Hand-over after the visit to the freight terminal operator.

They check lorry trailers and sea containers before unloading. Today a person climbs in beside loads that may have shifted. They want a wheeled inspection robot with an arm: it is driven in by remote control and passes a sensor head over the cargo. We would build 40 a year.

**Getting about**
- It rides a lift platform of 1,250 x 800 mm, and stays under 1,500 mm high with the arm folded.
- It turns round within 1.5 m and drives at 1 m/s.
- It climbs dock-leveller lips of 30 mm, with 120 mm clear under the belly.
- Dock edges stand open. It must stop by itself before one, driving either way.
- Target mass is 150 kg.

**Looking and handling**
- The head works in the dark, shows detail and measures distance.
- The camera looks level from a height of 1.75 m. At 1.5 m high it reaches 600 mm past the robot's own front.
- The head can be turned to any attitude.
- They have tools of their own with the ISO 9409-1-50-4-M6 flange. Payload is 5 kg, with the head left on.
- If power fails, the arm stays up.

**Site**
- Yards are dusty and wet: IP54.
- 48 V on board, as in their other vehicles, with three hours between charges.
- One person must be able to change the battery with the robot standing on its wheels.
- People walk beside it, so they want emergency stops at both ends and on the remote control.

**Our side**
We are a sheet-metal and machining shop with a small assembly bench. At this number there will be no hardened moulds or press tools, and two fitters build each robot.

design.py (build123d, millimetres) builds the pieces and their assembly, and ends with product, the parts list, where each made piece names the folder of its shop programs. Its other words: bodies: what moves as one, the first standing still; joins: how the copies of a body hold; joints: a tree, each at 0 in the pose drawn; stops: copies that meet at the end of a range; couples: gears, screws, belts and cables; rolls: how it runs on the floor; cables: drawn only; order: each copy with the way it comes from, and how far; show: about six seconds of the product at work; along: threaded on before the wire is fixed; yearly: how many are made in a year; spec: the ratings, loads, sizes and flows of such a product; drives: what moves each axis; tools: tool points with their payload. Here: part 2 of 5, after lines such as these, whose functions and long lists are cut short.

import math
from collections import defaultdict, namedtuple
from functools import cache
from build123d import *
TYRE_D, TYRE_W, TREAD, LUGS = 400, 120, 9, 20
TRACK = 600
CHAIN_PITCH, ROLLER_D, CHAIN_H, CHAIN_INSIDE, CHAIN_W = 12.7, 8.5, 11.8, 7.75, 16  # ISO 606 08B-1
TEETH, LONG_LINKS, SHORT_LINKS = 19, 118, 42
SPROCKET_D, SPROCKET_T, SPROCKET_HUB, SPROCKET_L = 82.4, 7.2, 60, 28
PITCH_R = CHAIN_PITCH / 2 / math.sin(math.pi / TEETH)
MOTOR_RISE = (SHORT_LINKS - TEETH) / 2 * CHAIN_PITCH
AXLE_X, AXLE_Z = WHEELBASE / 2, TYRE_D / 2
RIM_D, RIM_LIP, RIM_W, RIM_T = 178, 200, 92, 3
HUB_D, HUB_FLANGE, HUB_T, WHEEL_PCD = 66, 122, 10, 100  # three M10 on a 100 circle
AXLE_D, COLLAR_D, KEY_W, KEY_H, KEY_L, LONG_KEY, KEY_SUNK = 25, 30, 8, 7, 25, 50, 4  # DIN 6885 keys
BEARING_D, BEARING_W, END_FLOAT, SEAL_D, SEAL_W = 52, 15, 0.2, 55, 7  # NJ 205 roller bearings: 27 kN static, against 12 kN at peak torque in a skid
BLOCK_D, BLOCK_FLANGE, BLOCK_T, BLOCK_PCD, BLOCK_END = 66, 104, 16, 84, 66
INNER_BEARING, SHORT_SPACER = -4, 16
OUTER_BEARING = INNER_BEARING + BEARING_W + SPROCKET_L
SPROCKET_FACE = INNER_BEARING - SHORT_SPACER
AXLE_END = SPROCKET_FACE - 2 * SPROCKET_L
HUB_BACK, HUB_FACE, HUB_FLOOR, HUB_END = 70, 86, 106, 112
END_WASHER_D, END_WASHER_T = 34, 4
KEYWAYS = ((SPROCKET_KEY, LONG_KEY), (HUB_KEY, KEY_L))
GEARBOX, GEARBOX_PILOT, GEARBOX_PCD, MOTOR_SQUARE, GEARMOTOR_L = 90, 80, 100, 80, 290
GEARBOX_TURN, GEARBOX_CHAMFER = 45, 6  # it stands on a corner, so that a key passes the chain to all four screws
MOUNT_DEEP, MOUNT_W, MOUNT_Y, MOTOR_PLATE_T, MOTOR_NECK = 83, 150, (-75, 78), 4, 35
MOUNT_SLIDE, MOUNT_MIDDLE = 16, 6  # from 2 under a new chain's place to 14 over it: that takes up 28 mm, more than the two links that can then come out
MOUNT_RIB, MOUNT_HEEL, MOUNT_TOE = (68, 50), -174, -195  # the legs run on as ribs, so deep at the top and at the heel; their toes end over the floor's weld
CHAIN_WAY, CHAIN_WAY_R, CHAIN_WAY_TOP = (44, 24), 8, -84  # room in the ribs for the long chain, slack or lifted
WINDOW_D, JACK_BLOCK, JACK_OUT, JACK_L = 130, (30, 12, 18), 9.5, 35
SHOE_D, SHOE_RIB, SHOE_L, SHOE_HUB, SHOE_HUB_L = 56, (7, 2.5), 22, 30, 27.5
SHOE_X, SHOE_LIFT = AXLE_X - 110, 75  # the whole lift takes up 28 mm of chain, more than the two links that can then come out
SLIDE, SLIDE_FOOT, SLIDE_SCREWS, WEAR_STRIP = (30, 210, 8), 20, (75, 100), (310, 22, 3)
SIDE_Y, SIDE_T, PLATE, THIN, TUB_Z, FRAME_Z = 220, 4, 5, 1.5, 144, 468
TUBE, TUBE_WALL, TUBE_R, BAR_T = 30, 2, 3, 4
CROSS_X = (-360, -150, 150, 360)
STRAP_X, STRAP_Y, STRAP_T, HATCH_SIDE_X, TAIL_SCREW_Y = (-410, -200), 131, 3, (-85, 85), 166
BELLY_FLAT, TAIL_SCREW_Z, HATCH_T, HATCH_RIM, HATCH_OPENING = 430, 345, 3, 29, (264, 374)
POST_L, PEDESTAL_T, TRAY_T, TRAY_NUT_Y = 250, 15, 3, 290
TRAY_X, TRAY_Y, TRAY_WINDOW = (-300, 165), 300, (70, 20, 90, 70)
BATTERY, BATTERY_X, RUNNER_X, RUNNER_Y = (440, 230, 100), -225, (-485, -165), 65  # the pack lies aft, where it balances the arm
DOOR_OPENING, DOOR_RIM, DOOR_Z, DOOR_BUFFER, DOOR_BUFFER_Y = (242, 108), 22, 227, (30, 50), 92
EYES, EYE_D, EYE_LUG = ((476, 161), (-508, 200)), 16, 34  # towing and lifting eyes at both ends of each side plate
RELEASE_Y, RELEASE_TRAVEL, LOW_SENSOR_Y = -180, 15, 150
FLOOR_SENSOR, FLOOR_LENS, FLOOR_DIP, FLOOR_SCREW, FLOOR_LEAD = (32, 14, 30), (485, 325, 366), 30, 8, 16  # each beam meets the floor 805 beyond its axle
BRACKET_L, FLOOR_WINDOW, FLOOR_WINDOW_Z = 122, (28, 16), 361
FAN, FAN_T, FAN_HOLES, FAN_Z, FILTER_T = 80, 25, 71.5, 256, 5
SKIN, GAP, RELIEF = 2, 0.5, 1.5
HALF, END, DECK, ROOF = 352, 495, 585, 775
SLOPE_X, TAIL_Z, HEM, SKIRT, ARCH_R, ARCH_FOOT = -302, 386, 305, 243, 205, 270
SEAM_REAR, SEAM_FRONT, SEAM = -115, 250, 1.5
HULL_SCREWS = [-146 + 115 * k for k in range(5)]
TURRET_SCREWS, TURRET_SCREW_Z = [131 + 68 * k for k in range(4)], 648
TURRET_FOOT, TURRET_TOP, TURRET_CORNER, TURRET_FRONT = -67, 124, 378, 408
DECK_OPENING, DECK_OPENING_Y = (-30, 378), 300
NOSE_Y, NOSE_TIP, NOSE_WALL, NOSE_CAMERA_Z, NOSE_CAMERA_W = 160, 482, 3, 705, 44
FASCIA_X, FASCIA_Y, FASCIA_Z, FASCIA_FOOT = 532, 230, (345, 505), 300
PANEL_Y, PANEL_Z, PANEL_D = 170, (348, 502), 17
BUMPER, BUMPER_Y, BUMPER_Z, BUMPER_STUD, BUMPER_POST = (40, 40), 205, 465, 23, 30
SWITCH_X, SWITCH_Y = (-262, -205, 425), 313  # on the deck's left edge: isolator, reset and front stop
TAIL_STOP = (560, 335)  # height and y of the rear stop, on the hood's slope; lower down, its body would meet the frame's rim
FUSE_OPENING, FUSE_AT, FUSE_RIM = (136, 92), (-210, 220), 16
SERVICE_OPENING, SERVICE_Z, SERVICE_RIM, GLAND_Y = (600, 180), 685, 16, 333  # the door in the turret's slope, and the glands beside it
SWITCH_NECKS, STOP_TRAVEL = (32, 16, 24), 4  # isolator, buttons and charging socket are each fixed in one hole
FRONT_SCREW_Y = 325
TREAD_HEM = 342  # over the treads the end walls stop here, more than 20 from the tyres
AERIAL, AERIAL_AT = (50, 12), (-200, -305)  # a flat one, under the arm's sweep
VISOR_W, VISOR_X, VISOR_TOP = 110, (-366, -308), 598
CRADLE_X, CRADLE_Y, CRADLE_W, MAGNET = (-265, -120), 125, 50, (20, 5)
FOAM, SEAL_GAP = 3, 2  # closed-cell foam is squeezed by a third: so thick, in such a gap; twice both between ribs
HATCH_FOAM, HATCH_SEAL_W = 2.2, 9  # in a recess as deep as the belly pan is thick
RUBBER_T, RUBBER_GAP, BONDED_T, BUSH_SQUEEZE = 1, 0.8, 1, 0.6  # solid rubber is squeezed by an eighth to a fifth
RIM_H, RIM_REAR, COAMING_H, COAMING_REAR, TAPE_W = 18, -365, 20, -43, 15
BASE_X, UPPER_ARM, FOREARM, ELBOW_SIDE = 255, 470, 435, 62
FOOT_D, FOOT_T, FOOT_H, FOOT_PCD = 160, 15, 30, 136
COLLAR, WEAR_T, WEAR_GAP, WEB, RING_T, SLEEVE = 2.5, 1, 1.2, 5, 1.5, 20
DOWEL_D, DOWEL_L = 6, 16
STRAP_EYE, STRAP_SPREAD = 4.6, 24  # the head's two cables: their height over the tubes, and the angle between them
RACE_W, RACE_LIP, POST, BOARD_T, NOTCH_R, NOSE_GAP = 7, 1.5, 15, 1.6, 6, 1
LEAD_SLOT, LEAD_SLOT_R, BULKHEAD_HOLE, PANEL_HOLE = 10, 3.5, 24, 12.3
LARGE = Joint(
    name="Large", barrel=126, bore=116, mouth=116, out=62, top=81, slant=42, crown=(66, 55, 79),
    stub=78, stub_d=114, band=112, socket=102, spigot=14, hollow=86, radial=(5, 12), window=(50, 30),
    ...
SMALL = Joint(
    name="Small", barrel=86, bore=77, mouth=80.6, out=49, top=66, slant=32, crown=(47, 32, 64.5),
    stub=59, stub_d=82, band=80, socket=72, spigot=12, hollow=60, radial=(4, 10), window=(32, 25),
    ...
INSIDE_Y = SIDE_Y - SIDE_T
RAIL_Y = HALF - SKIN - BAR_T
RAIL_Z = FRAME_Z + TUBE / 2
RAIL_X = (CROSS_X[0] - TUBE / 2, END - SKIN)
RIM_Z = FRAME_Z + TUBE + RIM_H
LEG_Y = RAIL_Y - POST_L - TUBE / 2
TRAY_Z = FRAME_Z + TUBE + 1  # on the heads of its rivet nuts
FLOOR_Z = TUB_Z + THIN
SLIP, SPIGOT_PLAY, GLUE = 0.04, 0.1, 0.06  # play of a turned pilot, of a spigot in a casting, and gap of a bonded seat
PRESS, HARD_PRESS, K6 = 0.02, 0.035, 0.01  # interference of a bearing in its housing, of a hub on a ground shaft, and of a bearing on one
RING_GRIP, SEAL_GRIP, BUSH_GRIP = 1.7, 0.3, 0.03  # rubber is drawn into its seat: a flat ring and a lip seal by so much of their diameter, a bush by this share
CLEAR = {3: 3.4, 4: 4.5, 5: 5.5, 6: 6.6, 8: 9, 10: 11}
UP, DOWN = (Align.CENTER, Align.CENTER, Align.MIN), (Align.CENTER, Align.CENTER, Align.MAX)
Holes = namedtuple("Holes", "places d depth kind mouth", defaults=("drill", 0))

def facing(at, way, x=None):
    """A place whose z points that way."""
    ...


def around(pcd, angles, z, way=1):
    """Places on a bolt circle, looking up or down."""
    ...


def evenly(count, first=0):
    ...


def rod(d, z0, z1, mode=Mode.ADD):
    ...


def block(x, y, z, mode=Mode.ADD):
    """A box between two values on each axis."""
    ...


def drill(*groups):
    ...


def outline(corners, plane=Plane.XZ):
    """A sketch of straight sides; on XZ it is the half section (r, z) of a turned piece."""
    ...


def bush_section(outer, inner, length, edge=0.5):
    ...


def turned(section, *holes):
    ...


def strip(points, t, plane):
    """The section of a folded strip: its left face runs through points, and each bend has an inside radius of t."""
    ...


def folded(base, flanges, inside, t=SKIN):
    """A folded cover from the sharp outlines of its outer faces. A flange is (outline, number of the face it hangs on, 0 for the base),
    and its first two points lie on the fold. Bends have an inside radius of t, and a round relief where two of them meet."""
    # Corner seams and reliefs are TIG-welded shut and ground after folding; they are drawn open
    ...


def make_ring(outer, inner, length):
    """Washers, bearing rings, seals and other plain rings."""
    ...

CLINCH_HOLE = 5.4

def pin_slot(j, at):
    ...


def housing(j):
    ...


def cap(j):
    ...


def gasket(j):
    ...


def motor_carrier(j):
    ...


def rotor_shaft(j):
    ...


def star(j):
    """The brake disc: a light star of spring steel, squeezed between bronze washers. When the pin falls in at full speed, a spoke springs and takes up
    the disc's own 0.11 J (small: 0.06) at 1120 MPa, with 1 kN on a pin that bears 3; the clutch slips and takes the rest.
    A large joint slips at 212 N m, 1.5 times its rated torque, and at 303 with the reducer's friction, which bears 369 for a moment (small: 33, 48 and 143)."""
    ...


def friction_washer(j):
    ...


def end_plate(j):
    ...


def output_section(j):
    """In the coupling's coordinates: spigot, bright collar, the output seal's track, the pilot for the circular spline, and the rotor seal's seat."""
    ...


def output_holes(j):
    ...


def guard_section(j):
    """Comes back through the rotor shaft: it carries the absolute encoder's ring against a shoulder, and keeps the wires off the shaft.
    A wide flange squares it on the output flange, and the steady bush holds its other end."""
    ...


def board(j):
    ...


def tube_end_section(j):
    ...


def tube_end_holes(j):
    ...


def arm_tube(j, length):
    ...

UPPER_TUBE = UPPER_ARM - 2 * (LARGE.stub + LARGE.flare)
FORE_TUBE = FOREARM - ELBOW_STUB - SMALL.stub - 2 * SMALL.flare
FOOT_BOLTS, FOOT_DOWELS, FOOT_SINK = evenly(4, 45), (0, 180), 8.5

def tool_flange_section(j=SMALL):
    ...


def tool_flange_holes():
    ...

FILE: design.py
@cache
def make_tool_flange():
    with BuildPart() as flange:
        revolve(outline(tool_flange_section()), Axis.Z)
        pin_slot(SMALL, Pos())
        drill(*tool_flange_holes())
    return flange.part


def flat_ring(j):
    """Stretched over a coupling's screws."""
    return make_ring(j.band + 2 * RING_T, j.band - RING_GRIP, j.spigot)


def cable_bush(hole, bore):
    return make_ring(hole * (1 + BUSH_GRIP), bore, 5)


def lead_bush(j):
    """A slit grommet: it goes round the cores and into the board once their plugs have passed."""
    r, seat = j.lead_hole / 2, j.lead_hole * (1 + BUSH_GRIP) / 2
    with BuildPart() as grommet:
        revolve(outline([(r - 1, -1, 0.4), (r + 0.7, -1), (r + 0.7, 0), (seat, 0), (seat, BOARD_T), (r + 0.7, BOARD_T), (r + 0.7, BOARD_T + 1), (r - 1, BOARD_T + 1, 0.4)]), Axis.Z)
        block((0, j.lead_hole), (-0.1, 0.1), (-1, BOARD_T + 1), Mode.SUBTRACT)
    return grommet.part


@cache
def make_panel_bush():
    """Pushed into a cover's hole from inside, up to its flange."""
    r, end = PANEL_HOLE / 2 + BUSH_SQUEEZE, SKIN + 2.5
    return turned([(2.05, -0.5), (r, -0.5), (r, SKIN), (r + 2, SKIN), (r + 2, end, 0.5), (2.05, end)])


def strap(j):
    """A hook-and-loop band round a tube, with an eye for each of the head's cables."""
    r = j.tube[0] / 2
    with BuildPart() as loop:
        with BuildSketch():
            Circle(r + 1.5)
            with Locations(*around(2 * (r + STRAP_EYE), (0, STRAP_SPREAD), 0)):
                Circle(4.7)
                Circle(3.2, mode=Mode.SUBTRACT)
            Circle(r, mode=Mode.SUBTRACT)
        extrude(amount=10, both=True)
    return loop.part


# ================================================================ the joints' made pieces, in both sizes
@cache
def make_large_housing():
    return housing(LARGE)


@cache
def make_large_cap():
    return cap(LARGE)


@cache
def make_large_gasket():
    return gasket(LARGE)


@cache
def make_large_carrier():
    return motor_carrier(LARGE)


@cache
def make_large_rotor_shaft():
    return rotor_shaft(LARGE)


@cache
def make_large_brake_disc():
    return star(LARGE)


@cache
def make_large_friction_washer():
    return friction_washer(LARGE)


@cache
def make_large_end_plate():
    return end_plate(LARGE)


@cache
def make_large_output_flange():
    return turned(output_section(LARGE), *output_holes(LARGE))


@cache
def make_large_guard_tube():
    return turned(guard_section(LARGE))


@cache
def make_large_wear_ring():
    return make_ring(LARGE.barrel - 1, LARGE.output_seal[0] + 0.5, WEAR_T)


@cache
def make_large_board():
    return board(LARGE)


@cache
def make_large_tube_end():
    return turned(tube_end_section(LARGE), *tube_end_holes(LARGE))


@cache
def make_small_housing():
    return housing(SMALL)


@cache
def make_small_cap():
    return cap(SMALL)


@cache
def make_small_gasket():
    return gasket(SMALL)


@cache
def make_small_carrier():
    return motor_carrier(SMALL)


@cache
def make_small_rotor_shaft():
    return rotor_shaft(SMALL)


@cache
def make_small_brake_disc():
    return star(SMALL)


@cache
def make_small_friction_washer():
    return friction_washer(SMALL)


@cache
def make_small_end_plate():
    return end_plate(SMALL)


@cache
def make_small_output_flange():
    return turned(output_section(SMALL), *output_holes(SMALL))


@cache
def make_small_guard_tube():
    return turned(guard_section(SMALL))


@cache
def make_small_wear_ring():
    return make_ring(SMALL.barrel - 1, SMALL.output_seal[0] + 0.5, WEAR_T)


@cache
def make_small_board():
    return board(SMALL)


@cache
def make_small_tube_end():
    return turned(tube_end_section(SMALL), *tube_end_holes(SMALL))


@cache
def make_upper_tube():
    return arm_tube(LARGE, UPPER_TUBE)


@cache
def make_forearm_tube():
    return arm_tube(SMALL, FORE_TUBE)


# ================================================================ frame
# A side's coordinates: x along it, y up from the axles, z outward from the side plate's outer face. The left side is the right one turned end for end.
SIDES = [Rot(0, 0, a) * facing((0, -SIDE_Y, AXLE_Z), (0, -1, 0), (1, 0, 0)) for a in (0, 180)]
MOTOR_AT = Pos(-AXLE_X, MOTOR_RISE)
WINDOW_AT = MOTOR_AT * Pos(0, MOUNT_MIDDLE)
SHOE_AT = Pos(SHOE_X, PITCH_R - (ROLLER_D + SHOE_D) / 2 - 0.02, -SIDE_T)  # at its lowest, under the top run of a new chain
EXHAUST = Pos(130, 215)  # the fan in the left side plate
WALL_UNITS = {"Wheel driver": Pos(-10, 165, -SIDE_T) * Rot(0, 180, 0), "Brake resistor": Pos(310, 165, -SIDE_T) * Rot(0, 180, 0)}
UNITS = {  # bought electrics: length, width, height, cooling fins
    "Wheel driver": (150, 110, 38, 9), "Brake resistor": (150, 40, 20, 0), "Computer": (130, 160, 55, 10), "Arm controller": (220, 200, 60, 14),
    "Radio": (70, 100, 30, 0), "Converter": (76, 150, 38, 6), "Safety relay": (76, 100, 60, 0), "Contactor": (46, 56, 60, 0),
    "Distribution block": (60, 110, 60, 0), "Fuse holder": (40, 80, 36, 0), "Fuse block": (30, 90, 60, 0), "Charge relay": (70, 60, 20, 0)}
LANE, EAR = 80, 16  # the units on the tray face each other across a lane for the cables
EAR_X = defaultdict(int, {"Arm controller": 30})  # its screws lie under the service door
TRAY_UNITS = [(name, Pos(x, y + math.copysign(UNITS[name][1] / 2, y), TRAY_Z + TRAY_T) * Rot(0, 0, 180 * (y > 0))) for name, x, y in (
    ("Computer", -225, -LANE), ("Arm controller", -30, -LANE), ("Radio", 122, -114), ("Contactor", -115, LANE), ("Contactor", -64, LANE), ("Converter", 5, LANE),
    ("Safety relay", 88, LANE), ("Charge relay", 88, 218),
    ("Distribution block", -174, 158), ("Fuse block", -221, 175), ("Fuse holder", -258, 180))]  # the last three hold all fuses, and stand under the fuse lid


def ears(name):
    return [Pos(EAR_X[name], side * (UNITS[name][1] / 2 + EAR - 5), 0) for side in (-1, 1)]


def side_plate_holes():
    return [Holes([Pos((at * p).position.X, (at * p).position.Y) for name, at in WALL_UNITS.items() for p in ears(name)], 4, SIDE_T, "tap")]


def tub_profile():
    """The tub's outside as seen from the right: down the front, along the belly, and up under the rear hood's slope."""
    end = END - SKIN
    knee, shoulder = TUB_Z + end - BELLY_FLAT, TAIL_Z - 5
    return [(end, FRAME_Z), (end, knee), (BELLY_FLAT, TUB_Z), (-end, TUB_Z), (-end, shoulder), (FRAME_Z - shoulder - end, FRAME_Z)]


def side_plate(hand):
    with BuildPart() as plate:
        extrude(outline([(hand * x, z - AXLE_Z) for x, z in tub_profile()], Plane.XY), -SIDE_T)
        for x, z in EYES:
            with BuildSketch():
                with Locations((hand * (x - math.copysign(EYE_LUG, x)), z - AXLE_Z)):
                    SlotCenterToCenter(2 * EYE_LUG, EYE_LUG)
            extrude(amount=-SIDE_T)
        with BuildSketch():  # the shoe's slide covers this slot from inside, wherever it stands
            with Locations((SHOE_X, SHOE_AT.position.Y + (sum(SLIDE_SCREWS) + SHOE_LIFT) / 2)):
                SlotCenterToCenter(SLIDE_SCREWS[1] - SLIDE_SCREWS[0] + SHOE_LIFT, CLEAR[8], rotation=90)
        extrude(amount=-SIDE_T, mode=Mode.SUBTRACT)
        axles = [Pos(-AXLE_X, 0), Pos(AXLE_X, 0)]
        drill(Holes(axles, BLOCK_D + 0.3, SIDE_T), Holes([a * p for a in axles for p in around(BLOCK_PCD, evenly(4, 45), 0)], CLEAR[8], SIDE_T),
              Holes([WINDOW_AT], WINDOW_D, SIDE_T), Holes([Pos(hand * x, z - AXLE_Z) for x, z in EYES], EYE_D, SIDE_T),
              Holes([Pos(p.X, p.Z - AXLE_Z) for p in FLOOR_LEADS[::2]], PANEL_HOLE, SIDE_T), *side_plate_holes())
        if hand < 0:
            drill(Holes([EXHAUST], FAN - 4, SIDE_T), Holes([EXHAUST * p for p in FAN_SCREWS], CLEAR[4], SIDE_T))
    return plate.part


@cache
def make_right_side_plate():
    return side_plate(1)


@cache
def make_left_side_plate():
    return side_plate(-1)


def square_tube(length, *holes):
    with BuildPart() as tube:
        with BuildSketch(Plane.XZ):
            RectangleRounded(TUBE, TUBE, TUBE_R)
            RectangleRounded(TUBE - 2 * TUBE_WALL, TUBE - 2 * TUBE_WALL, TUBE_R - TUBE_WALL, mode=Mode.SUBTRACT)
        extrude(amount=length / 2, both=True)
        drill(*holes)
    return tube.part


def flat_bar(length, *holes):
    with BuildPart() as bar:
        Box(TUBE, length, BAR_T, align=DOWN)
        drill(*holes)
    return bar.part


def along(ys, z=0):
    return [Pos(0, y, z) for y in ys]


CROSS_HOLES = Holes(along((-TRAY_NUT_Y, TRAY_NUT_Y), TUBE / 2), 7, TUBE_WALL + 0.5)  # for rivet nuts; they vent the tube too
POST_HOLES = Holes(along([0], TUBE / 2), 5, TUBE_WALL + 0.5)  # vent
RAIL_L, TURRET_RAIL_L, TURRET_RAIL_X = RAIL_X[1] - RAIL_X[0], 116, [x + 50 for x in TURRET_SCREWS[::2]]
RAIL_HOLES = Holes(along([x - sum(RAIL_X) / 2 for x in HULL_SCREWS]), 4, BAR_T, "tap")
TURRET_RAIL_HOLES = Holes(along([x - TURRET_RAIL_X[0] for x in TURRET_SCREWS[:2]]), 4, BAR_T, "tap")
FRONT_BAR_HOLES = Holes(along((-FRONT_SCREW_Y, FRONT_SCREW_Y)), 4, BAR_T, "tap")
BRACKET_HOLES = Holes(along([FLOOR_LENS[1] + side * FLOOR_SCREW - SIDE_Y - BRACKET_L / 2 for side in (-1, 1)]), CLEAR[4], BAR_T)


@cache
def make_cross_tube():
    return square_tube(2 * RAIL_Y, CROSS_HOLES)


@cache
def make_post():
    return square_tube(POST_L, POST_HOLES)


@cache
def make_hull_rail():
    return flat_bar(RAIL_L, RAIL_HOLES)


@cache
def make_turret_rail():
    return flat_bar(TURRET_RAIL_L, TURRET_RAIL_HOLES)


@cache
def make_front_bar():
    return flat_bar(2 * RAIL_Y, FRONT_BAR_HOLES)


@cache
def make_floor_bracket():
    """It holds a floor sensor over its tyre."""
    return flat_bar(BRACKET_L, BRACKET_HOLES)


RIM_X, RIM_Y = (RIM_REAR, END - SKIN - SEAL_GAP), HALF - SKIN - SEAL_GAP


@cache
def make_hull_rim():
    """Half of the upstand round the frame, which carries the hoods' seal."""
    x = (RIM_X[1] - RIM_X[0]) / 2
    with BuildPart() as rim:
        extrude(strip([(0, RIM_Y), (x, RIM_Y), (x, -RIM_Y), (0, -RIM_Y)], THIN, Plane.XY), RIM_H)
    return rim.part


def pedestal_holes():
    return [Holes(around(FOOT_PCD, FOOT_BOLTS, PEDESTAL_T), 8, PEDESTAL_T, "tap"), Holes(around(FOOT_PCD, FOOT_DOWELS, PEDESTAL_T), DOWEL_D, DOWEL_L / 2 + 0.5, "dowel")]


@cache
def make_pedestal_plate():
    with BuildPart() as plate:
        with BuildSketch():
            RectangleRounded(CROSS_X[3] - CROSS_X[2] + TUBE, 2 * LEG_Y + TUBE + 12, 5)
            Circle(45, mode=Mode.SUBTRACT)
        extrude(amount=PEDESTAL_T)
        drill(*pedestal_holes())
    return plate.part


@cache
def make_wheel_well_roof():
    with BuildPart() as roof:
        block((RAIL_X[0] - 10, RAIL_X[1] - GAP), (-(HALF - SKIN - GAP - SIDE_Y) / 2, (HALF - SKIN - GAP - SIDE_Y) / 2), (0, THIN))
    return roof.part


@cache
def make_motor_mount():
    """A channel on the side plate. The gearmotor slides up in its slots to tension the short chain.
    The legs run on down both sides of the bearing housing, welded all along, and bear that chain's pull. The long chain passes a window and a notch."""
    x, long_chain, root = MOUNT_W / 2, SPROCKET_FACE - SPROCKET_T / 2, (MOUNT_Y[0], -MOUNT_RIB[0])
    with BuildPart() as mount:
        extrude(strip([(x, -SIDE_T), (x, -MOUNT_DEEP), (-x, -MOUNT_DEEP), (-x, -SIDE_T)], PLATE, Plane.XZ.offset(-MOUNT_TOE)), MOUNT_Y[1] - MOUNT_TOE, dir=(0, 1, 0))
        with BuildSketch(Plane.YZ) as waste:
            Polygon((MOUNT_Y[0], -MOUNT_DEEP), root, (MOUNT_HEEL, -MOUNT_RIB[1]), (MOUNT_HEEL, long_chain), (MOUNT_TOE, long_chain), (MOUNT_TOE, -MOUNT_DEEP), align=None)
            fillet(waste.vertices().sort_by_distance(root)[0], PLATE)
            with Locations((CHAIN_WAY_TOP, long_chain), (MOUNT_HEEL, long_chain)):
                RectangleRounded(*CHAIN_WAY, CHAIN_WAY_R, align=(Align.MAX, Align.CENTER))
        extrude(amount=x, both=True, mode=Mode.SUBTRACT)
        with BuildSketch(Plane.XY.offset(-MOUNT_DEEP)):
            with Locations((0, MOUNT_MIDDLE)):
                SlotCenterToCenter(MOUNT_SLIDE, MOTOR_NECK + 3, rotation=90)
                with PolarLocations(GEARBOX_PCD / 2, 4, rotate=False):
                    SlotCenterToCenter(MOUNT_SLIDE, CLEAR[6], rotation=90)
        extrude(amount=PLATE, mode=Mode.SUBTRACT)
    return mount.part


JACK_AT = Pos(0, JACK_BLOCK[1] + MOUNT_Y[0], -MOUNT_DEEP) * Rot(-90, 0, 0)
JACK_HOLE = Holes([Pos(0, JACK_OUT)], 8, JACK_BLOCK[1], "tap")


@cache
def make_jack_block():
    """Its screw lifts the gearmotor, and bears the short chain's pull. The front one is set through the hatch, the rear one through the door, with the pack slid out."""
    with BuildPart() as jack:
        block((-JACK_BLOCK[0] / 2, JACK_BLOCK[0] / 2), (0, JACK_BLOCK[2]), (0, -JACK_BLOCK[1]))
        drill(JACK_HOLE)
    return jack.part


@cache
def make_service_plug():
    """It shuts the window through which the gearmotor's screws and sprocket are reached."""
    r, lip = WINDOW_D / 2 + 0.4, WINDOW_D / 2 + 4
    return turned([(0, 2.5), (lip, 2.5, 1), (lip, 0), (r, 0), (r, -SIDE_T), (lip - 2, -SIDE_T), (r - 2, -SIDE_T - 4), (r - 5, -SIDE_T - 4), (r - 5, 0), (0, 0)])


HATCH_X, HATCH_Y = [(size + HATCH_RIM) / 2 + 2.5 for size in HATCH_OPENING]  # the lines of its screws
HATCH_END_SCREWS = [Pos(x, y) for x in (-HATCH_X, HATCH_X) for y in (-120, 0, 120)]
HATCH_SIDE_SCREWS = [Pos(x, y) for x in HATCH_SIDE_X for y in (-HATCH_Y, HATCH_Y)]  # these end under the wear strips
HATCH_SCREWS = HATCH_END_SCREWS + HATCH_SIDE_SCREWS
HATCH_THREADS = Holes([p * Pos(0, 0, SIDE_T) for p in HATCH_SCREWS], 4, SIDE_T, "tap")
STRAP_SCREWS = [facing((x, y, TUB_Z), (0, 0, -1)) for x in STRAP_X for y in (-STRAP_Y, STRAP_Y)]
TAIL_SCREWS = [facing((-END, y, TAIL_SCREW_Z), (-1, 0, 0)) for y in (-TAIL_SCREW_Y, TAIL_SCREW_Y)]
INTAKE = facing((END - SKIN, 0, FAN_Z), (1, 0, 0), (0, 1, 0))
DOOR_AT, RELEASE_AT = [facing((SKIN - END, y, DOOR_Z), (-1, 0, 0), (0, -1, 0)) for y in (0, RELEASE_Y)]
DOOR_SCREWS = [Pos(x, side * (DOOR_OPENING[1] / 2 + DOOR_RIM - 6)) for x in (-115, 0, 115) for side in (-1, 1)]
DOOR_THREADS = Holes([p * Pos(0, 0, SIDE_T) for p in DOOR_SCREWS], 4, SIDE_T, "tap")
DOOR_BUFFERS = [Pos(side * DOOR_BUFFER_Y, 0) for side in (-1, 1)]
# Two sonars look level, at pallets and legs. Over each tyre a light sensor looks out and down along its track, for the dock's edge.
LOW_SONARS = [facing((END - SKIN, side * LOW_SENSOR_Y, FAN_Z - 20), (1, 0, 0)) for side in (-1, 1)]
FLOOR_SENSORS = [Rot(0, 0, end) * Pos(FLOOR_LENS[0], side * FLOOR_LENS[1], FLOOR_LENS[2]) * Rot(0, 90 + FLOOR_DIP, 90) for end in (0, 180) for side in (-1, 1)]
FLOOR_LEADS = [(place * Pos(0, 0, -FLOOR_SENSOR[2] - FLOOR_LEAD)).position for place in FLOOR_SENSORS]  # from here each runs in to its gland
FLOOR_GLANDS = [facing((p.X, math.copysign(SIDE_Y, p.Y), p.Z), (0, p.Y, 0)) for p in FLOOR_LEADS]
FAN_SCREWS = [Pos(x * FAN_HOLES / 2, y * FAN_HOLES / 2) for x in (-1, 1) for y in (-1, 1)]


def around_opening(size, wider=0, plane=Plane.XY, radius=None):
    with BuildSketch(plane) as opening:
        RectangleRounded(size[0] + 2 * wider, size[1] + 2 * wider, radius or 3 + wider)
    return opening.sketch


@cache
def make_belly_pan():
    with BuildPart() as pan:
        extrude(strip(tub_profile() + [(CROSS_X[0] + TUBE / 2, FRAME_Z)], THIN, Plane.XZ), INSIDE_Y, both=True)
        extrude(around_opening(HATCH_OPENING, HATCH_SEAL_W + 1, Plane.XY.offset(TUB_Z)), THIN, mode=Mode.SUBTRACT)
        extrude(around_opening(DOOR_OPENING, HATCH_SEAL_W + 1, Plane(DOOR_AT)), -THIN, mode=Mode.SUBTRACT)
        drill(Holes([p * Pos(0, 0, FLOOR_Z) for p in HATCH_SCREWS] + [INTAKE * p for p in FAN_SCREWS] + [DOOR_AT * p for p in DOOR_SCREWS], CLEAR[4], THIN),
              Holes(TAIL_SCREWS, CLINCH_HOLE, THIN + SKIN), Holes([INTAKE], FAN - 4, THIN), Holes(STRAP_SCREWS, CLEAR[6], THIN),
              Holes(LOW_SONARS, PANEL_HOLE, THIN), Holes([RELEASE_AT], SWITCH_NECKS[1] + 0.4, THIN))
    return pan.part


def lid(opening, rim, thickness, *screws):
    """A flat cover; screws are (places, size)."""
    with BuildPart() as plate:
        extrude(around_opening(opening, rim, radius=6), thickness)
        drill(*[Holes([p * Pos(0, 0, thickness) for p in places], CLEAR[d], thickness) for places, d in screws])
    return plate.part


def lid_frame(opening, rim, holes):
    with BuildPart() as frame:
        add(lid(opening, rim, SIDE_T))
        extrude(around_opening(opening), SIDE_T, mode=Mode.SUBTRACT)
        drill(holes)
    return frame.part


def lid_gasket(opening):
    with BuildPart() as ring:
        extrude(around_opening(opening, HATCH_SEAL_W), HATCH_FOAM)
        extrude(around_opening(opening), HATCH_FOAM, mode=Mode.SUBTRACT)
    return ring.part


@cache
def make_hatch_frame():
    return lid_frame(HATCH_OPENING, HATCH_RIM, HATCH_THREADS)


@cache
def make_hatch_gasket():
    return lid_gasket(HATCH_OPENING)


@cache
def make_belly_hatch():
    """The way to the chains and the gearmotors."""
    return lid(HATCH_OPENING, HATCH_RIM, HATCH_T, (HATCH_SCREWS, 4))


@cache
def make_door_frame():
    return lid_frame(DOOR_OPENING, DOOR_RIM, DOOR_THREADS)


@cache
def make_door_gasket():
    return lid_gasket(DOOR_OPENING)


@cache
def make_battery_door():
    """With it off and the plug drawn, the pack slides out to the rear while the robot stands on its wheels."""
    return lid(DOOR_OPENING, DOOR_RIM, HATCH_T, (DOOR_SCREWS, 4), (DOOR_BUFFERS, 6))


RUNNER_L = RUNNER_X[1] - RUNNER_X[0]


@cache
def make_battery_runner():
    return square_tube(RUNNER_L)


@cache
def make_battery_stop():
    """An angle on the belly hatch; the door's buffers press the pack against it."""
    with BuildPart() as angle:
        extrude(strip([(45, 0), (0, 0), (0, 90)], SIDE_T, Plane.XZ), RUNNER_Y + TUBE / 2, both=True)
    return angle.part


@cache
def make_battery_strap():
    """A hoop on the tub's floor, under which the pack slides."""
    t = STRAP_T
    y, top, end = BATTERY[1] / 2 + 0.5 + t, TUBE + BATTERY[2] + SEAL_GAP + t, STRAP_Y + 10
    with BuildPart() as hoop:
        extrude(strip([(-end, t), (-y, t), (-y, top), (y, top), (y, t), (end, t)], t, Plane.YZ), TUBE / 2, both=True)
        drill(Holes(along((-STRAP_Y, STRAP_Y), t), CLEAR[6], t))
    return hoop.part


@cache
def make_battery_pad():
    """Under a strap: it takes up the pack's tolerance."""
    with BuildPart() as pad:
        Box(TUBE, BATTERY[1] - 20, FOAM, align=UP)
    return pad.part


BUMPERS = [facing((FASCIA_X, side * BUMPER_Y, BUMPER_Z), (1, 0, 0)) for side in (-1, 1)]
BUMPER_POST_L, BUMPER_THREAD = FASCIA_X - END, Holes([Pos()], 8, BUMPER_STUD + 1, "blind")


@cache
def make_bumper_post():
    """It stands in line with a side plate, and takes a bump past the covers into the frame."""
    with BuildPart() as post:
        rod(BUMPER_POST, 0, -BUMPER_POST_L)
        drill(BUMPER_THREAD)
    return post.part


@cache
def make_bumper():
    r, high = BUMPER[0] / 2, BUMPER[1]
    return turned([(0, -BUMPER_STUD), (4, -BUMPER_STUD, 0.6), (4, 0), (r, 0), (r, high, 4), (0, high)])


TRAY_SCREWS = [Pos(x, y, TRAY_Z + TRAY_T) for x in CROSS_X[1:3] for y in (-TRAY_NUT_Y, TRAY_NUT_Y)]


def tray_holes():
    return [Holes([at * p for name, at in TRAY_UNITS for p in ears(name)], CLINCH_HOLE, TRAY_T)]


@cache
def make_equipment_tray():
    with BuildPart() as tray:
        with BuildSketch(Plane.XY.offset(TRAY_Z)):
            with Locations((sum(TRAY_X) / 2, 0)):
                RectangleRounded(TRAY_X[1] - TRAY_X[0], 2 * TRAY_Y, 8)
            with Locations((CROSS_X[2] + TUBE / 2, 0)):  # clears the pedestal's legs
                RectangleRounded(2 * TUBE + 8, 2 * LEG_Y + TUBE + 10, 4, mode=Mode.SUBTRACT)
            with Locations(TRAY_WINDOW[:2]):
                RectangleRounded(*TRAY_WINDOW[2:], 12, mode=Mode.SUBTRACT)
        extrude(amount=TRAY_T)
        drill(Holes(TRAY_SCREWS, CLEAR[5], TRAY_T), *tray_holes())
    return tray.part


@cache
def make_window_edging():
    """Keeps the cables off the edge of the tray's window."""
    with BuildPart() as edging:
        for wider, z, thick, mode in ((5, -1, TRAY_T + 2, Mode.ADD), (6, 0, TRAY_T, Mode.SUBTRACT), (0, 0, TRAY_T, Mode.ADD), (-1, -1, TRAY_T + 2, Mode.SUBTRACT)):
            with BuildSketch(Plane.XY.offset(z)):
                RectangleRounded(TRAY_WINDOW[2] + 2 * wider, TRAY_WINDOW[3] + 2 * wider, 12 + wider)
            extrude(amount=thick, mode=mode)
    return edging.part


def bearing_block_section():
    """Its shoulder is END_FLOAT shorter than the spacer between the inner rings, and a lip seal at each end keeps the grease in."""
    r, bore, start, shoulder = BLOCK_D / 2, (BEARING_D - PRESS) / 2, INNER_BEARING - SEAL_W - 1, INNER_BEARING + BEARING_W + END_FLOAT
    return [(bore, start, 0.5), (r, start, 0.8), (r, 0), (BLOCK_FLANGE / 2, 0, 0.5), (BLOCK_FLANGE / 2, BLOCK_T, 1), (r + 1, BLOCK_T), (r, BLOCK_T + 1), (r, BLOCK_END, 1),
            (SEAL_D / 2, BLOCK_END, 0.6), (SEAL_D / 2, BLOCK_END - SEAL_W - 1), (bore, BLOCK_END - SEAL_W - 1, 0.5), (bore, OUTER_BEARING), (bore - 3, OUTER_BEARING),
            (bore - 3, shoulder), (bore, shoulder)]


BLOCK_HOLES = Holes(around(BLOCK_PCD, evenly(4, 45), 0, -1), 8, BLOCK_T, "tap")


@cache
def make_bearing_housing():
    return turned(bearing_block_section(), BLOCK_HOLES)


AXLE_SEATS = [(AXLE_D + K6, INNER_BEARING - 0.5, OUTER_BEARING + BEARING_W), (COLLAR_D, OUTER_BEARING + BEARING_W, HUB_BACK)]  # ground, for the bearings and the seal


def axle_section():
    r, seat, collar = AXLE_D / 2, AXLE_SEATS[0][0] / 2, AXLE_SEATS[0][2]
    return [(0, AXLE_END + 0.5), (r - SLIP / 4, AXLE_END + 0.5, 0.8), (r - SLIP / 4, INNER_BEARING - 1), (seat, INNER_BEARING - 0.5), (seat, collar), (COLLAR_D / 2, collar, 0.8),
            (COLLAR_D / 2, HUB_BACK, 0.3), (r - SLIP / 4, HUB_BACK), (r - SLIP / 4, HUB_FLOOR - 0.5, 0.8), (0, HUB_FLOOR - 0.5)]


AXLE_HOLES = Holes([Pos(0, 0, HUB_FLOOR - 0.5), Pos(0, 0, AXLE_END + 0.5) * Rot(180, 0, 0)], 10, 20, "blind")


def key_place(z):
    return facing((AXLE_D / 2 - KEY_SUNK, 0, z), (1, 0, 0), (0, 0, 1))


@cache
def make_key(length=KEY_L):
    with BuildPart() as key:
        with BuildSketch():
            SlotOverall(length, KEY_W)
        extrude(amount=KEY_H)
    return key.part


@cache
def make_stub_axle():
    with BuildPart() as axle:
        revolve(outline(axle_section()), Axis.Z)
        for z, length in KEYWAYS:
            with BuildSketch(Plane(key_place(z))):
                SlotOverall(length, KEY_W)
            extrude(amount=KEY_H, mode=Mode.SUBTRACT)
        drill(AXLE_HOLES)
    return axle.part


SPACER_D, SPACER_BORE = 32, AXLE_D + 0.2


@cache
def make_long_spacer():
    return turned(bush_section(SPACER_D, SPACER_BORE, SPROCKET_L))


@cache
def make_short_spacer():
    return turned(bush_section(SPACER_D, SPACER_BORE, SHORT_SPACER))


@cache
def make_end_washer():
    return turned(bush_section(END_WASHER_D, 10.5, END_WASHER_T))


def hub_section():
    r, pilot, back = AXLE_D / 2, HUB_D / 2, HUB_FACE - HUB_T
    return [(r, HUB_BACK, 0.5), (22, HUB_BACK, 1), (22, back), (HUB_FLANGE / 2, back, 1), (HUB_FLANGE / 2, HUB_FACE, 1), (pilot, HUB_FACE), (pilot, HUB_END, 2),
            (END_WASHER_D / 2 + 1, HUB_END, 0.5), (END_WASHER_D / 2 + 1, HUB_FLOOR), (r, HUB_FLOOR, 0.5)]


HUB_HOLES = Holes(around(WHEEL_PCD, evenly(3), HUB_FACE), 10, HUB_T, "tap")
KEY_TOP = AXLE_D / 2 + 3.3


@cache
def make_wheel_hub():
    with BuildPart() as hub:
        revolve(outline(hub_section()), Axis.Z)
        block((0, KEY_TOP), (-KEY_W / 2, KEY_W / 2), (HUB_BACK, HUB_END), Mode.SUBTRACT)
        drill(HUB_HOLES)
    return hub.part


WHEEL_MIDDLE, DISC_T = TRACK / 2 - SIDE_Y, 4


@cache
def make_rim():
    r, w, t, disc = RIM_D / 2, RIM_W / 2, RIM_T, HUB_FACE - WHEEL_MIDDLE
    half = [(r - 12, 20), (r, 29), (r, w), (RIM_LIP / 2, w), (RIM_LIP / 2, w + t, 1), (r - t, w + t, 2.5), (r - t, 30.5), (r - 12 - t, 21.5)]
    web = [(r - 12 - t, disc + DISC_T + 6), (r - 12 - t - 6, disc + DISC_T), (HUB_D / 2 + 0.2, disc + DISC_T), (HUB_D / 2 + 0.2, disc), (r - 12 - t, disc)]
    with BuildPart() as rim:
        revolve(outline(half + web + [(c[0], -c[1], *c[2:]) for c in half[::-1]]), Axis.Z)
        drill(Holes(around(WHEEL_PCD, evenly(3), disc + DISC_T), CLEAR[10], DISC_T))
        with Locations(Rot(0, 0, 60) * Pos(r - 9, 0, 25) * Rot(0, -25, 0)):
            rod(8, 0, 24)  # valve
    return rim.part

@cache
def make_tyre():
    r, bead, w, lip = TYRE_D / 2, RIM_D / 2, TYRE_W / 2, RIM_LIP / 2 + 1
    with BuildPart() as tyre:
        with BuildSketch(Plane.XZ):
            with BuildLine():
                Polyline((bead, RIM_W / 2 - 11), (bead, RIM_W / 2), (lip, RIM_W / 2))
                ThreePointArc((lip, RIM_W / 2), (r - 55, w), (r - 14, w - 8))
                RadiusArc((r - 14, w - 8), (r - 2, w - 24), 20)
                TangentArc((r, 0), (r - 2, w - 24), tangent=(0, 1))
                Line((r, 0), (r - TREAD - 7, 0))
                TangentArc((r - TREAD - 7, 0), (r - TREAD - 16, w - 18), tangent=(0, 1))
                ThreePointArc((r - TREAD - 16, w - 18), (r - 58, w - 8), (bead, RIM_W / 2 - 11))
            make_face()
            mirror(about=Plane.XZ)
        revolve(axis=Axis.Z)
        for side in (-1, 1):  # two grooves all round, and slanted ones between the blocks
            revolve(outline([(r - TREAD, side * 13), (r + 1, side * 11), (r + 1, side * 22), (r - TREAD, side * 20)]), Axis.Z, mode=Mode.SUBTRACT)
            with Locations(*[Rot(0, 0, a) * Pos(r - 2, 0, side * (w - 18)) * Rot(0, -side * 15, 0) for a in evenly(LUGS, 180 / LUGS)]):
                Box(2 * TREAD + 4, 20, 50, mode=Mode.SUBTRACT)
        with PolarLocations(r, LUGS):
            Box(2 * TREAD - 1, 18, 30, mode=Mode.SUBTRACT)
    return tyre.part


def sprocket(rows):
    """The first row of teeth centred on z = 0, hub toward -z; keyway and a tooth gap toward +x."""
    seat, t, end = 0.505 * ROLLER_D, SPROCKET_T / 2, SPROCKET_T / 2 - rows * SPROCKET_L
    with BuildPart() as wheel:
        revolve(outline([(AXLE_D / 2, t), (SPROCKET_HUB / 2, t), (SPROCKET_HUB / 2, end, 1), (AXLE_D / 2, end)]), Axis.Z)
        for z in [-k * SPROCKET_L for k in range(rows)]:
            revolve(outline([(AXLE_D, z + t), (PITCH_R - 4, z + t), (SPROCKET_D / 2, z + t - 1.6), (SPROCKET_D / 2, z + 1.6 - t), (PITCH_R - 4, z - t), (AXLE_D, z - t)]), Axis.Z)
            with BuildSketch(Plane.XY.offset(z)):
                with PolarLocations(PITCH_R, TEETH):
                    Circle(seat)
                    Polygon((-1.7, -seat + 0.35), (4, -seat - 2.1), (4, seat + 2.1), (-1.7, seat - 0.35), align=None)
            extrude(amount=t, both=True, mode=Mode.SUBTRACT)
        block((0, KEY_TOP), (-KEY_W / 2, KEY_W / 2), (end, t), Mode.SUBTRACT)
    return wheel.part


@cache
def make_sprocket():
    return sprocket(1)


@cache
def make_double_sprocket():
    """Two rows of teeth on one hub: the other axle's torque passes from row to row, and only this wheel's through the key."""
    return sprocket(2)


def chain(links, lead):
    """Round two sprockets, at the origin and on +x. The first roller lies lead pitches past the top of the first."""
    run = (links - TEETH) / 2
    span, rollers = run * CHAIN_PITCH, []
    for k in range(links):
        lap, s = divmod(k + lead, links / 2)
        turn = 2 * math.pi * max(s - run, 0) / TEETH
        x, y = min(s, run) * CHAIN_PITCH + PITCH_R * math.sin(turn), PITCH_R * math.cos(turn)
        rollers.append((span - x, -y) if lap else (x, y))
    with BuildPart() as loop:
        with BuildSketch(Plane.XY.offset(-CHAIN_W / 2), Plane.XY.offset(CHAIN_INSIDE / 2)):  # the link plates as two bands
            with Locations((span / 2, 0)):
                SlotCenterToCenter(span, 2 * PITCH_R + CHAIN_H)
                SlotCenterToCenter(span, 2 * PITCH_R - CHAIN_H, mode=Mode.SUBTRACT)
        extrude(amount=(CHAIN_W - CHAIN_INSIDE) / 2)
        with Locations(*rollers):
            Cylinder(ROLLER_D / 2, CHAIN_INSIDE)
    return loop.part


@cache
def make_long_chain():
    return chain(LONG_LINKS, 0)


@cache
def make_short_chain():
    return chain(SHORT_LINKS, 0.75)


SLIDE_HOLES = Holes(along((0, *SLIDE_SCREWS)), 8, SLIDE[2], "tap")
SHOE_PLAY = -SPROCKET_FACE + SPROCKET_T / 2 - SIDE_T - SLIDE[2] - SHOE_L / 2  # at each end of the roller, when its rib is in the chain's middle


@cache
def make_shoe_slide():
    """With the wheel off, its two screws are slackened from outside and pushed up their slot until the long chain is taut."""
    with BuildPart() as slide:
        block((-SLIDE[0] / 2, SLIDE[0] / 2), (-SLIDE_FOOT, SLIDE[1] - SLIDE_FOOT), (0, -SLIDE[2]))
        drill(SLIDE_HOLES)
    return slide.part


def shoe_hub_section():
    r, bore, collar = SHOE_HUB / 2 - 0.1, CLEAR[8] / 2, SHOE_L + 2 * SHOE_PLAY
    return [(bore, 0), (r, 0, 0.5), (r, collar), (r + 4, collar), (r + 4, SHOE_HUB_L, 0.5), (bore, SHOE_HUB_L)]


@cache
def make_shoe_hub():
    return turned(shoe_hub_section())


def shoe_section():
    bore, r, rib = SHOE_HUB / 2, SHOE_D / 2 - SHOE_RIB[1], [(SHOE_L + side * SHOE_RIB[0]) / 2 for side in (-1, 1)]
    return [(bore, 0, 0.5), (r, 0, 0.5), (r, rib[0]), (SHOE_D / 2, rib[0], 0.5), (SHOE_D / 2, rib[1], 0.5), (r, rib[1]), (r, SHOE_L, 0.5), (bore, SHOE_L, 0.5)]


@cache
def make_chain_shoe():
    """A roller whose rib runs between the link plates, on the chain's rollers."""
    return turned(shoe_section())


@cache
def make_wear_strip():
    """A slack lower run slides on it, clear of the steel."""
    with BuildPart() as slider:
        Box(*WEAR_STRIP, align=UP)
    return slider.part


GEARBOX_HOLES = Holes(around(GEARBOX_PCD, evenly(4, 45), 0), 6, 11, "tap")
MOTOR_SHAFT = MOUNT_DEEP + MOTOR_PLATE_T + AXLE_END  # from the gearbox's flange to the shoulder of its shaft
MOTOR_SHAFT_HOLE = Holes([Pos(0, 0, MOTOR_SHAFT + SPROCKET_L - 0.5)], 10, 20, "blind")
MOTOR_PLUGS = (-150, -250, -210)  # motor, encoder and brake, and the brake's hand release


def motor_square(size, z):
    return outline([(x * size / 2, y * size / 2, GEARBOX_CHAMFER) for x, y in ((1, 1), (-1, 1), (-1, -1), (1, -1))], Plane.XY.offset(z))


@cache
def make_motor_plate():
    """It takes the gearbox's pilot and slides with it, so that only the shaft and the screws need slots in the mount."""
    with BuildPart() as plate:
        extrude(motor_square(GEARBOX, 0), MOTOR_PLATE_T)
        drill(Holes([Pos(0, 0, MOTOR_PLATE_T)], GEARBOX_PILOT + 0.3, MOTOR_PLATE_T), Holes(around(GEARBOX_PCD, evenly(4, 45), MOTOR_PLATE_T), CLEAR[6], MOTOR_PLATE_T))
    return plate.part


@cache
def make_gearmotor():
    with BuildPart() as motor:
        for size, z0, z1 in ((GEARBOX, 0, -11), (GEARBOX, -90, -110), (MOTOR_SQUARE, -110, 25 - GEARMOTOR_L)):
            extrude(motor_square(size, z1), z0 - z1)
        rod(GEARBOX - 4, -11, -90)
        rod(GEARBOX_PILOT, 0, 3)
        rod(MOTOR_SQUARE - 8, 25 - GEARMOTOR_L, -GEARMOTOR_L)  # encoder
        with Locations(*[facing((MOTOR_SQUARE / 2, 0, z), (1, 0, 0)) for z in MOTOR_PLUGS]):
            rod(22, 0, 14)
        rod(MOTOR_NECK + 0.1, 3, -25, Mode.SUBTRACT)
        drill(GEARBOX_HOLES)
    return motor.part


@cache
def make_gearmotor_shaft():
    with BuildPart() as shaft:
        rod(MOTOR_NECK, -24.9, MOTOR_SHAFT)
        rod(AXLE_D, MOTOR_SHAFT, MOTOR_SHAFT + SPROCKET_L - 0.5)
        add(key_place(MOTOR_SHAFT + SPROCKET_L / 2) * make_key())
        drill(MOTOR_SHAFT_HOLE)
    return shaft.part


# ================================================================ covers
def across(x0, z0, x1, z1, y=HALF - SKIN - GAP):
    """A face that spans the body, from one line of the side view to another."""
    return [(x0, -y, z0), (x0, y, z0), (x1, y, z1), (x1, -y, z1)]


def end_wall(x, top):
    """A hood's front or rear face, cut back over the treads."""
    half = [(HALF - SKIN - GAP, top), (HALF - SKIN - GAP, TREAD_HEM), (FASCIA_FOOT, TREAD_HEM), (INSIDE_Y, HEM)]
    corners = [(x, y, z) for y, z in half] + [(x, -y, z) for y, z in half[::-1]]
    return corners[-1:] + corners[:-1]


def cut_floor_windows(end):
    for side in (-1, 1):
        extrude(around_opening(FLOOR_WINDOW, plane=Plane((end * END, side * FLOOR_LENS[1], FLOOR_WINDOW_Z), x_dir=(0, 1, 0), z_dir=(end, 0, 0))), -SKIN, mode=Mode.SUBTRACT)


def both_sides(corners):
    return [([(x, y, z) for x, z in corners], 0) for y in (-HALF, HALF)]


def side_screws(xs, z):
    return [facing((x, side * HALF, z), (0, side, 0)) for x in xs for side in (-1, 1)]


def cut_arches():
    with Locations(*[Pos(x, 0, AXLE_Z) * Rot(90, 0, 0) for x in (-AXLE_X, AXLE_X)]):
        Cylinder(ARCH_R, 2 * HALF + 2, mode=Mode.SUBTRACT)


def cut_deck_opening():
    with Locations((sum(DECK_OPENING) / 2, 0, DECK)):
        Box(DECK_OPENING[1] - DECK_OPENING[0], 2 * DECK_OPENING_Y, 4 * SKIN, mode=Mode.SUBTRACT)


def on_slope(low, high, z, y):
    """A place on a rear slope that runs from low to high in the side view."""
    x = low[0] + (z - low[1]) * (high[0] - low[0]) / (high[1] - low[1])
    return facing((x, y, z), (low[1] - high[1], 0, high[0] - low[0]), (0, 1, 0))


HULL_SLOPE, TURRET_SLOPE = ((-END, TAIL_Z), (SLOPE_X, DECK)), ((TURRET_FOOT, DECK), (TURRET_TOP, ROOF))
VISOR_SCREWS = [on_slope(*HULL_SLOPE, 566, side * (VISOR_W / 2 - 6)) for side in (-1, 1)]
SCANNER_AT, SCANNER_LEAD = Pos(VISOR_X[0] + 23, 0, VISOR_TOP - 3), on_slope(*HULL_SLOPE, 543, 0)
CRADLE_SCREWS = [CRADLE_X[0] + 15, CRADLE_X[1] - 18]
FRONT_SCREWS = [facing((END, y, RAIL_Z), (1, 0, 0)) for y in (-FRONT_SCREW_Y, FRONT_SCREW_Y)]
TURRET_GLANDS = [on_slope(*TURRET_SLOPE, z, y) for z, y in ((690, -GLAND_Y), (705, GLAND_Y), (683, GLAND_Y))]  # for the pendant's cable and the head's two
AERIAL_PLACE, FUSE_LID = Pos(*AERIAL_AT, DECK), Pos(*FUSE_AT, DECK)
FUSE_SCREWS = [Pos(x * (FUSE_OPENING[0] + FUSE_RIM) / 2, y * (FUSE_OPENING[1] + FUSE_RIM) / 2) for x in (-1, 0, 1) for y in (-1, 1)]
SERVICE_DOOR = on_slope(*TURRET_SLOPE, SERVICE_Z, 0)
SERVICE_SCREWS = [Pos(x * (SERVICE_OPENING[0] + SERVICE_RIM) / 6, y * (SERVICE_OPENING[1] + SERVICE_RIM) / 2) for x in range(-3, 4) for y in (-1, 0, 1) if y or abs(x) == 3]
NOSE_SCREWS = [facing((TURRET_FRONT, y, z), (1, 0, 0)) for y in (14 - NOSE_Y, NOSE_Y - 14) for z in (DECK + 45, ROOF - 25)]
NOSE_CAMERA = facing((TURRET_FRONT, 0, NOSE_CAMERA_Z), (1, 0, 0), (0, 1, 0))
CAMERA_SCREWS = [Pos(-16, 0), Pos(16, 0)]
PANEL_SCREWS = [facing((FASCIA_X, y, z), (1, 0, 0)) for y in (14 - PANEL_Y, PANEL_Y - 14) for z in (PANEL_Z[0] + 14, PANEL_Z[1] - 14)]
ISOLATOR_AT, RESET_AT, FRONT_STOP = [Pos(x, SWITCH_Y, DECK) * Rot(0, 0, 180) for x in SWITCH_X]
REAR_STOP = on_slope(*HULL_SLOPE, *TAIL_STOP)
CHARGER_AT = facing((FASCIA_X + PANEL_D, 0, BUMPER_Z), (1, 0, 0), (0, 0, 1))
PANEL_SEAT = 10  # of its screws' heads, from the fascia
FASCIA_EDGE, FASCIA_TOP = END + 2, DECK - 7
# These two sonars look up, at loads that overhang the hull.
SONARS = [facing(((FASCIA_X + FASCIA_EDGE) / 2, y, (FASCIA_Z[1] + FASCIA_TOP) / 2), (FASCIA_TOP - FASCIA_Z[1], 0, FASCIA_X - FASCIA_EDGE), (0, 1, 0)) for y in (-180, 180)]


@cache
def make_rear_hood():
    front = SEAM_REAR - SEAM / 2
    side = [(SLOPE_X, DECK), (front, DECK), (front, ARCH_FOOT), (-AXLE_X, ARCH_FOOT), (-AXLE_X, HEM), (-END, HEM), (-END, TAIL_Z)]
    with BuildPart() as hood:
        add(folded(across(SLOPE_X, DECK, front, DECK, HALF), [(across(SLOPE_X, DECK, -END, TAIL_Z), 0), (end_wall(-END, TAIL_Z), 1), *both_sides(side)], (0, 0, HEM)))
        cut_arches()
        cut_floor_windows(-1)
        extrude(around_opening(FUSE_OPENING, plane=Plane(FUSE_LID)), -SKIN, mode=Mode.SUBTRACT)
        drill(Holes(side_screws(HULL_SCREWS[:1], RAIL_Z) + TAIL_SCREWS, CLEAR[4], SKIN), Holes([SCANNER_LEAD, AERIAL_PLACE], PANEL_HOLE, SKIN),
              Holes([ISOLATOR_AT], SWITCH_NECKS[0] + 0.4, SKIN), Holes([RESET_AT, REAR_STOP], SWITCH_NECKS[1] + 0.4, SKIN), Holes([FUSE_LID * p for p in FUSE_SCREWS], CLINCH_HOLE, SKIN),
              Holes(VISOR_SCREWS + [Pos(x, y, DECK) for x in CRADLE_SCREWS for y in (-CRADLE_Y, CRADLE_Y)], 4, SKIN))
    return hood.part


@cache
def make_fuse_lid():
    return lid(FUSE_OPENING, FUSE_RIM, SKIN, (FUSE_SCREWS, 4))


def rubber_frame(opening, rim, screws):
    with BuildPart() as ring:
        add(lid(opening, rim, RUBBER_T, (screws, 4)))
        extrude(around_opening(opening), RUBBER_T, mode=Mode.SUBTRACT)
    return ring.part


@cache
def make_fuse_gasket():
    return rubber_frame(FUSE_OPENING, FUSE_RIM, FUSE_SCREWS)


@cache
def make_service_door():
    """It comes off under the parked arm, and opens the way to the units without which the arm's brakes stay shut."""
    return lid(SERVICE_OPENING, SERVICE_RIM, SKIN, (SERVICE_SCREWS, 4))


@cache
def make_service_gasket():
    return rubber_frame(SERVICE_OPENING, SERVICE_RIM, SERVICE_SCREWS)


@cache
def make_middle_hood():
    rear, front = SEAM_REAR + SEAM / 2, SEAM_FRONT - SEAM / 2
    with BuildPart() as hood:
        add(folded(across(rear, DECK, front, DECK, HALF), both_sides([(rear, DECK), (front, DECK), (front, SKIRT), (rear, SKIRT)]), (0, 0, HEM)))
        cut_arches()
        cut_deck_opening()
        drill(Holes(side_screws(HULL_SCREWS[1:4], RAIL_Z), CLEAR[4], SKIN))
    return hood.part


@cache
def make_front_hood():
    rear = SEAM_FRONT + SEAM / 2
    with BuildPart() as hood:
        add(folded(across(rear, DECK, END, DECK, HALF), [(end_wall(END, DECK), 0), *both_sides([(rear, DECK), (END, DECK), (END, HEM), (rear, HEM)])], (0, 0, HEM)))
        cut_arches()
        cut_deck_opening()
        cut_floor_windows(1)
        with BuildSketch(Plane.YZ.offset(END)):  # behind the fascia
            with Locations((0, RIM_Z + 3)):
                RectangleRounded(2 * INSIDE_Y, 42, 10, align=(Align.CENTER, Align.MIN))
        extrude(amount=-SKIN, mode=Mode.SUBTRACT)
        drill(Holes(side_screws(HULL_SCREWS[4:], RAIL_Z) + FRONT_SCREWS, CLEAR[4], SKIN), Holes([FRONT_STOP], SWITCH_NECKS[1] + 0.4, SKIN),
              Holes([p * Pos(0, 0, -BUMPER_POST_L) for p in BUMPERS], BUMPER_POST + 8, SKIN))
    return hood.part


@cache
def make_fascia():
    (low, high), x, y, foot, back, g = FASCIA_Z, FASCIA_X, FASCIA_Y, FASCIA_FOOT, FASCIA_EDGE, RELIEF
    chin = HEM + low - TREAD_HEM
    ends = [([(x, g - y, z), (x, y - g, z), (back, wide, to), (back, -wide, to)], 0) for z, wide, to in ((high, foot - g, FASCIA_TOP), (low, INSIDE_Y, chin))]
    cheeks = [([(x, s * y, low + g), (x, s * y, high - g), (back, s * foot, FASCIA_TOP - g), (back, s * foot, low + g)], 0) for s in (-1, 1)]
    folds = [(Vector(x, s * (y - g), low), Vector(back, s * INSIDE_Y, chin), Vector(back, s * (foot - g), low - GAP)) for s in (-1, 1)]
    facets = [([a + (b - a).normalized() * 2 * g, b, tip], 2) for a, b, tip in folds]  # they keep the lower corners off the tyres
    with BuildPart() as fascia:
        add(folded(across(x, low, x, high, y), ends + cheeks + facets, (0, 0, RAIL_Z)))
        drill(Holes(PANEL_SCREWS, CLINCH_HOLE, SKIN), Holes([CHARGER_AT * Pos(0, 0, -PANEL_D)], 50, SKIN), Holes(BUMPERS, CLEAR[10], SKIN), Holes(SONARS, PANEL_HOLE, SKIN))
    return fascia.part


def cut_foot_hole():
    drill(Holes([Pos(BASE_X, 0, ROOF)], FOOT_D + 3, SKIN))


@cache
def make_rear_turret():
    front = SEAM_FRONT - SEAM / 2
    toe = on_slope(*TURRET_SLOPE, DECK + 1.5, 0).position
    side = [(TURRET_TOP, ROOF), (front, ROOF), (front, DECK), (toe.X, DECK), (toe.X, toe.Z)]
    with BuildPart() as cover:
        add(folded(across(TURRET_TOP, ROOF, front, ROOF, HALF), [(across(TURRET_TOP, ROOF, toe.X, toe.Z), 0), *both_sides(side)], (BASE_X, 0, DECK)))
        cut_foot_hole()
        extrude(around_opening(SERVICE_OPENING, plane=Plane(SERVICE_DOOR)), -SKIN, mode=Mode.SUBTRACT)
        drill(Holes(side_screws(TURRET_SCREWS[:2], TURRET_SCREW_Z), CLEAR[4], SKIN), Holes(TURRET_GLANDS, PANEL_HOLE, SKIN), Holes([SERVICE_DOOR * p for p in SERVICE_SCREWS], CLINCH_HOLE, SKIN))
    return cover.part
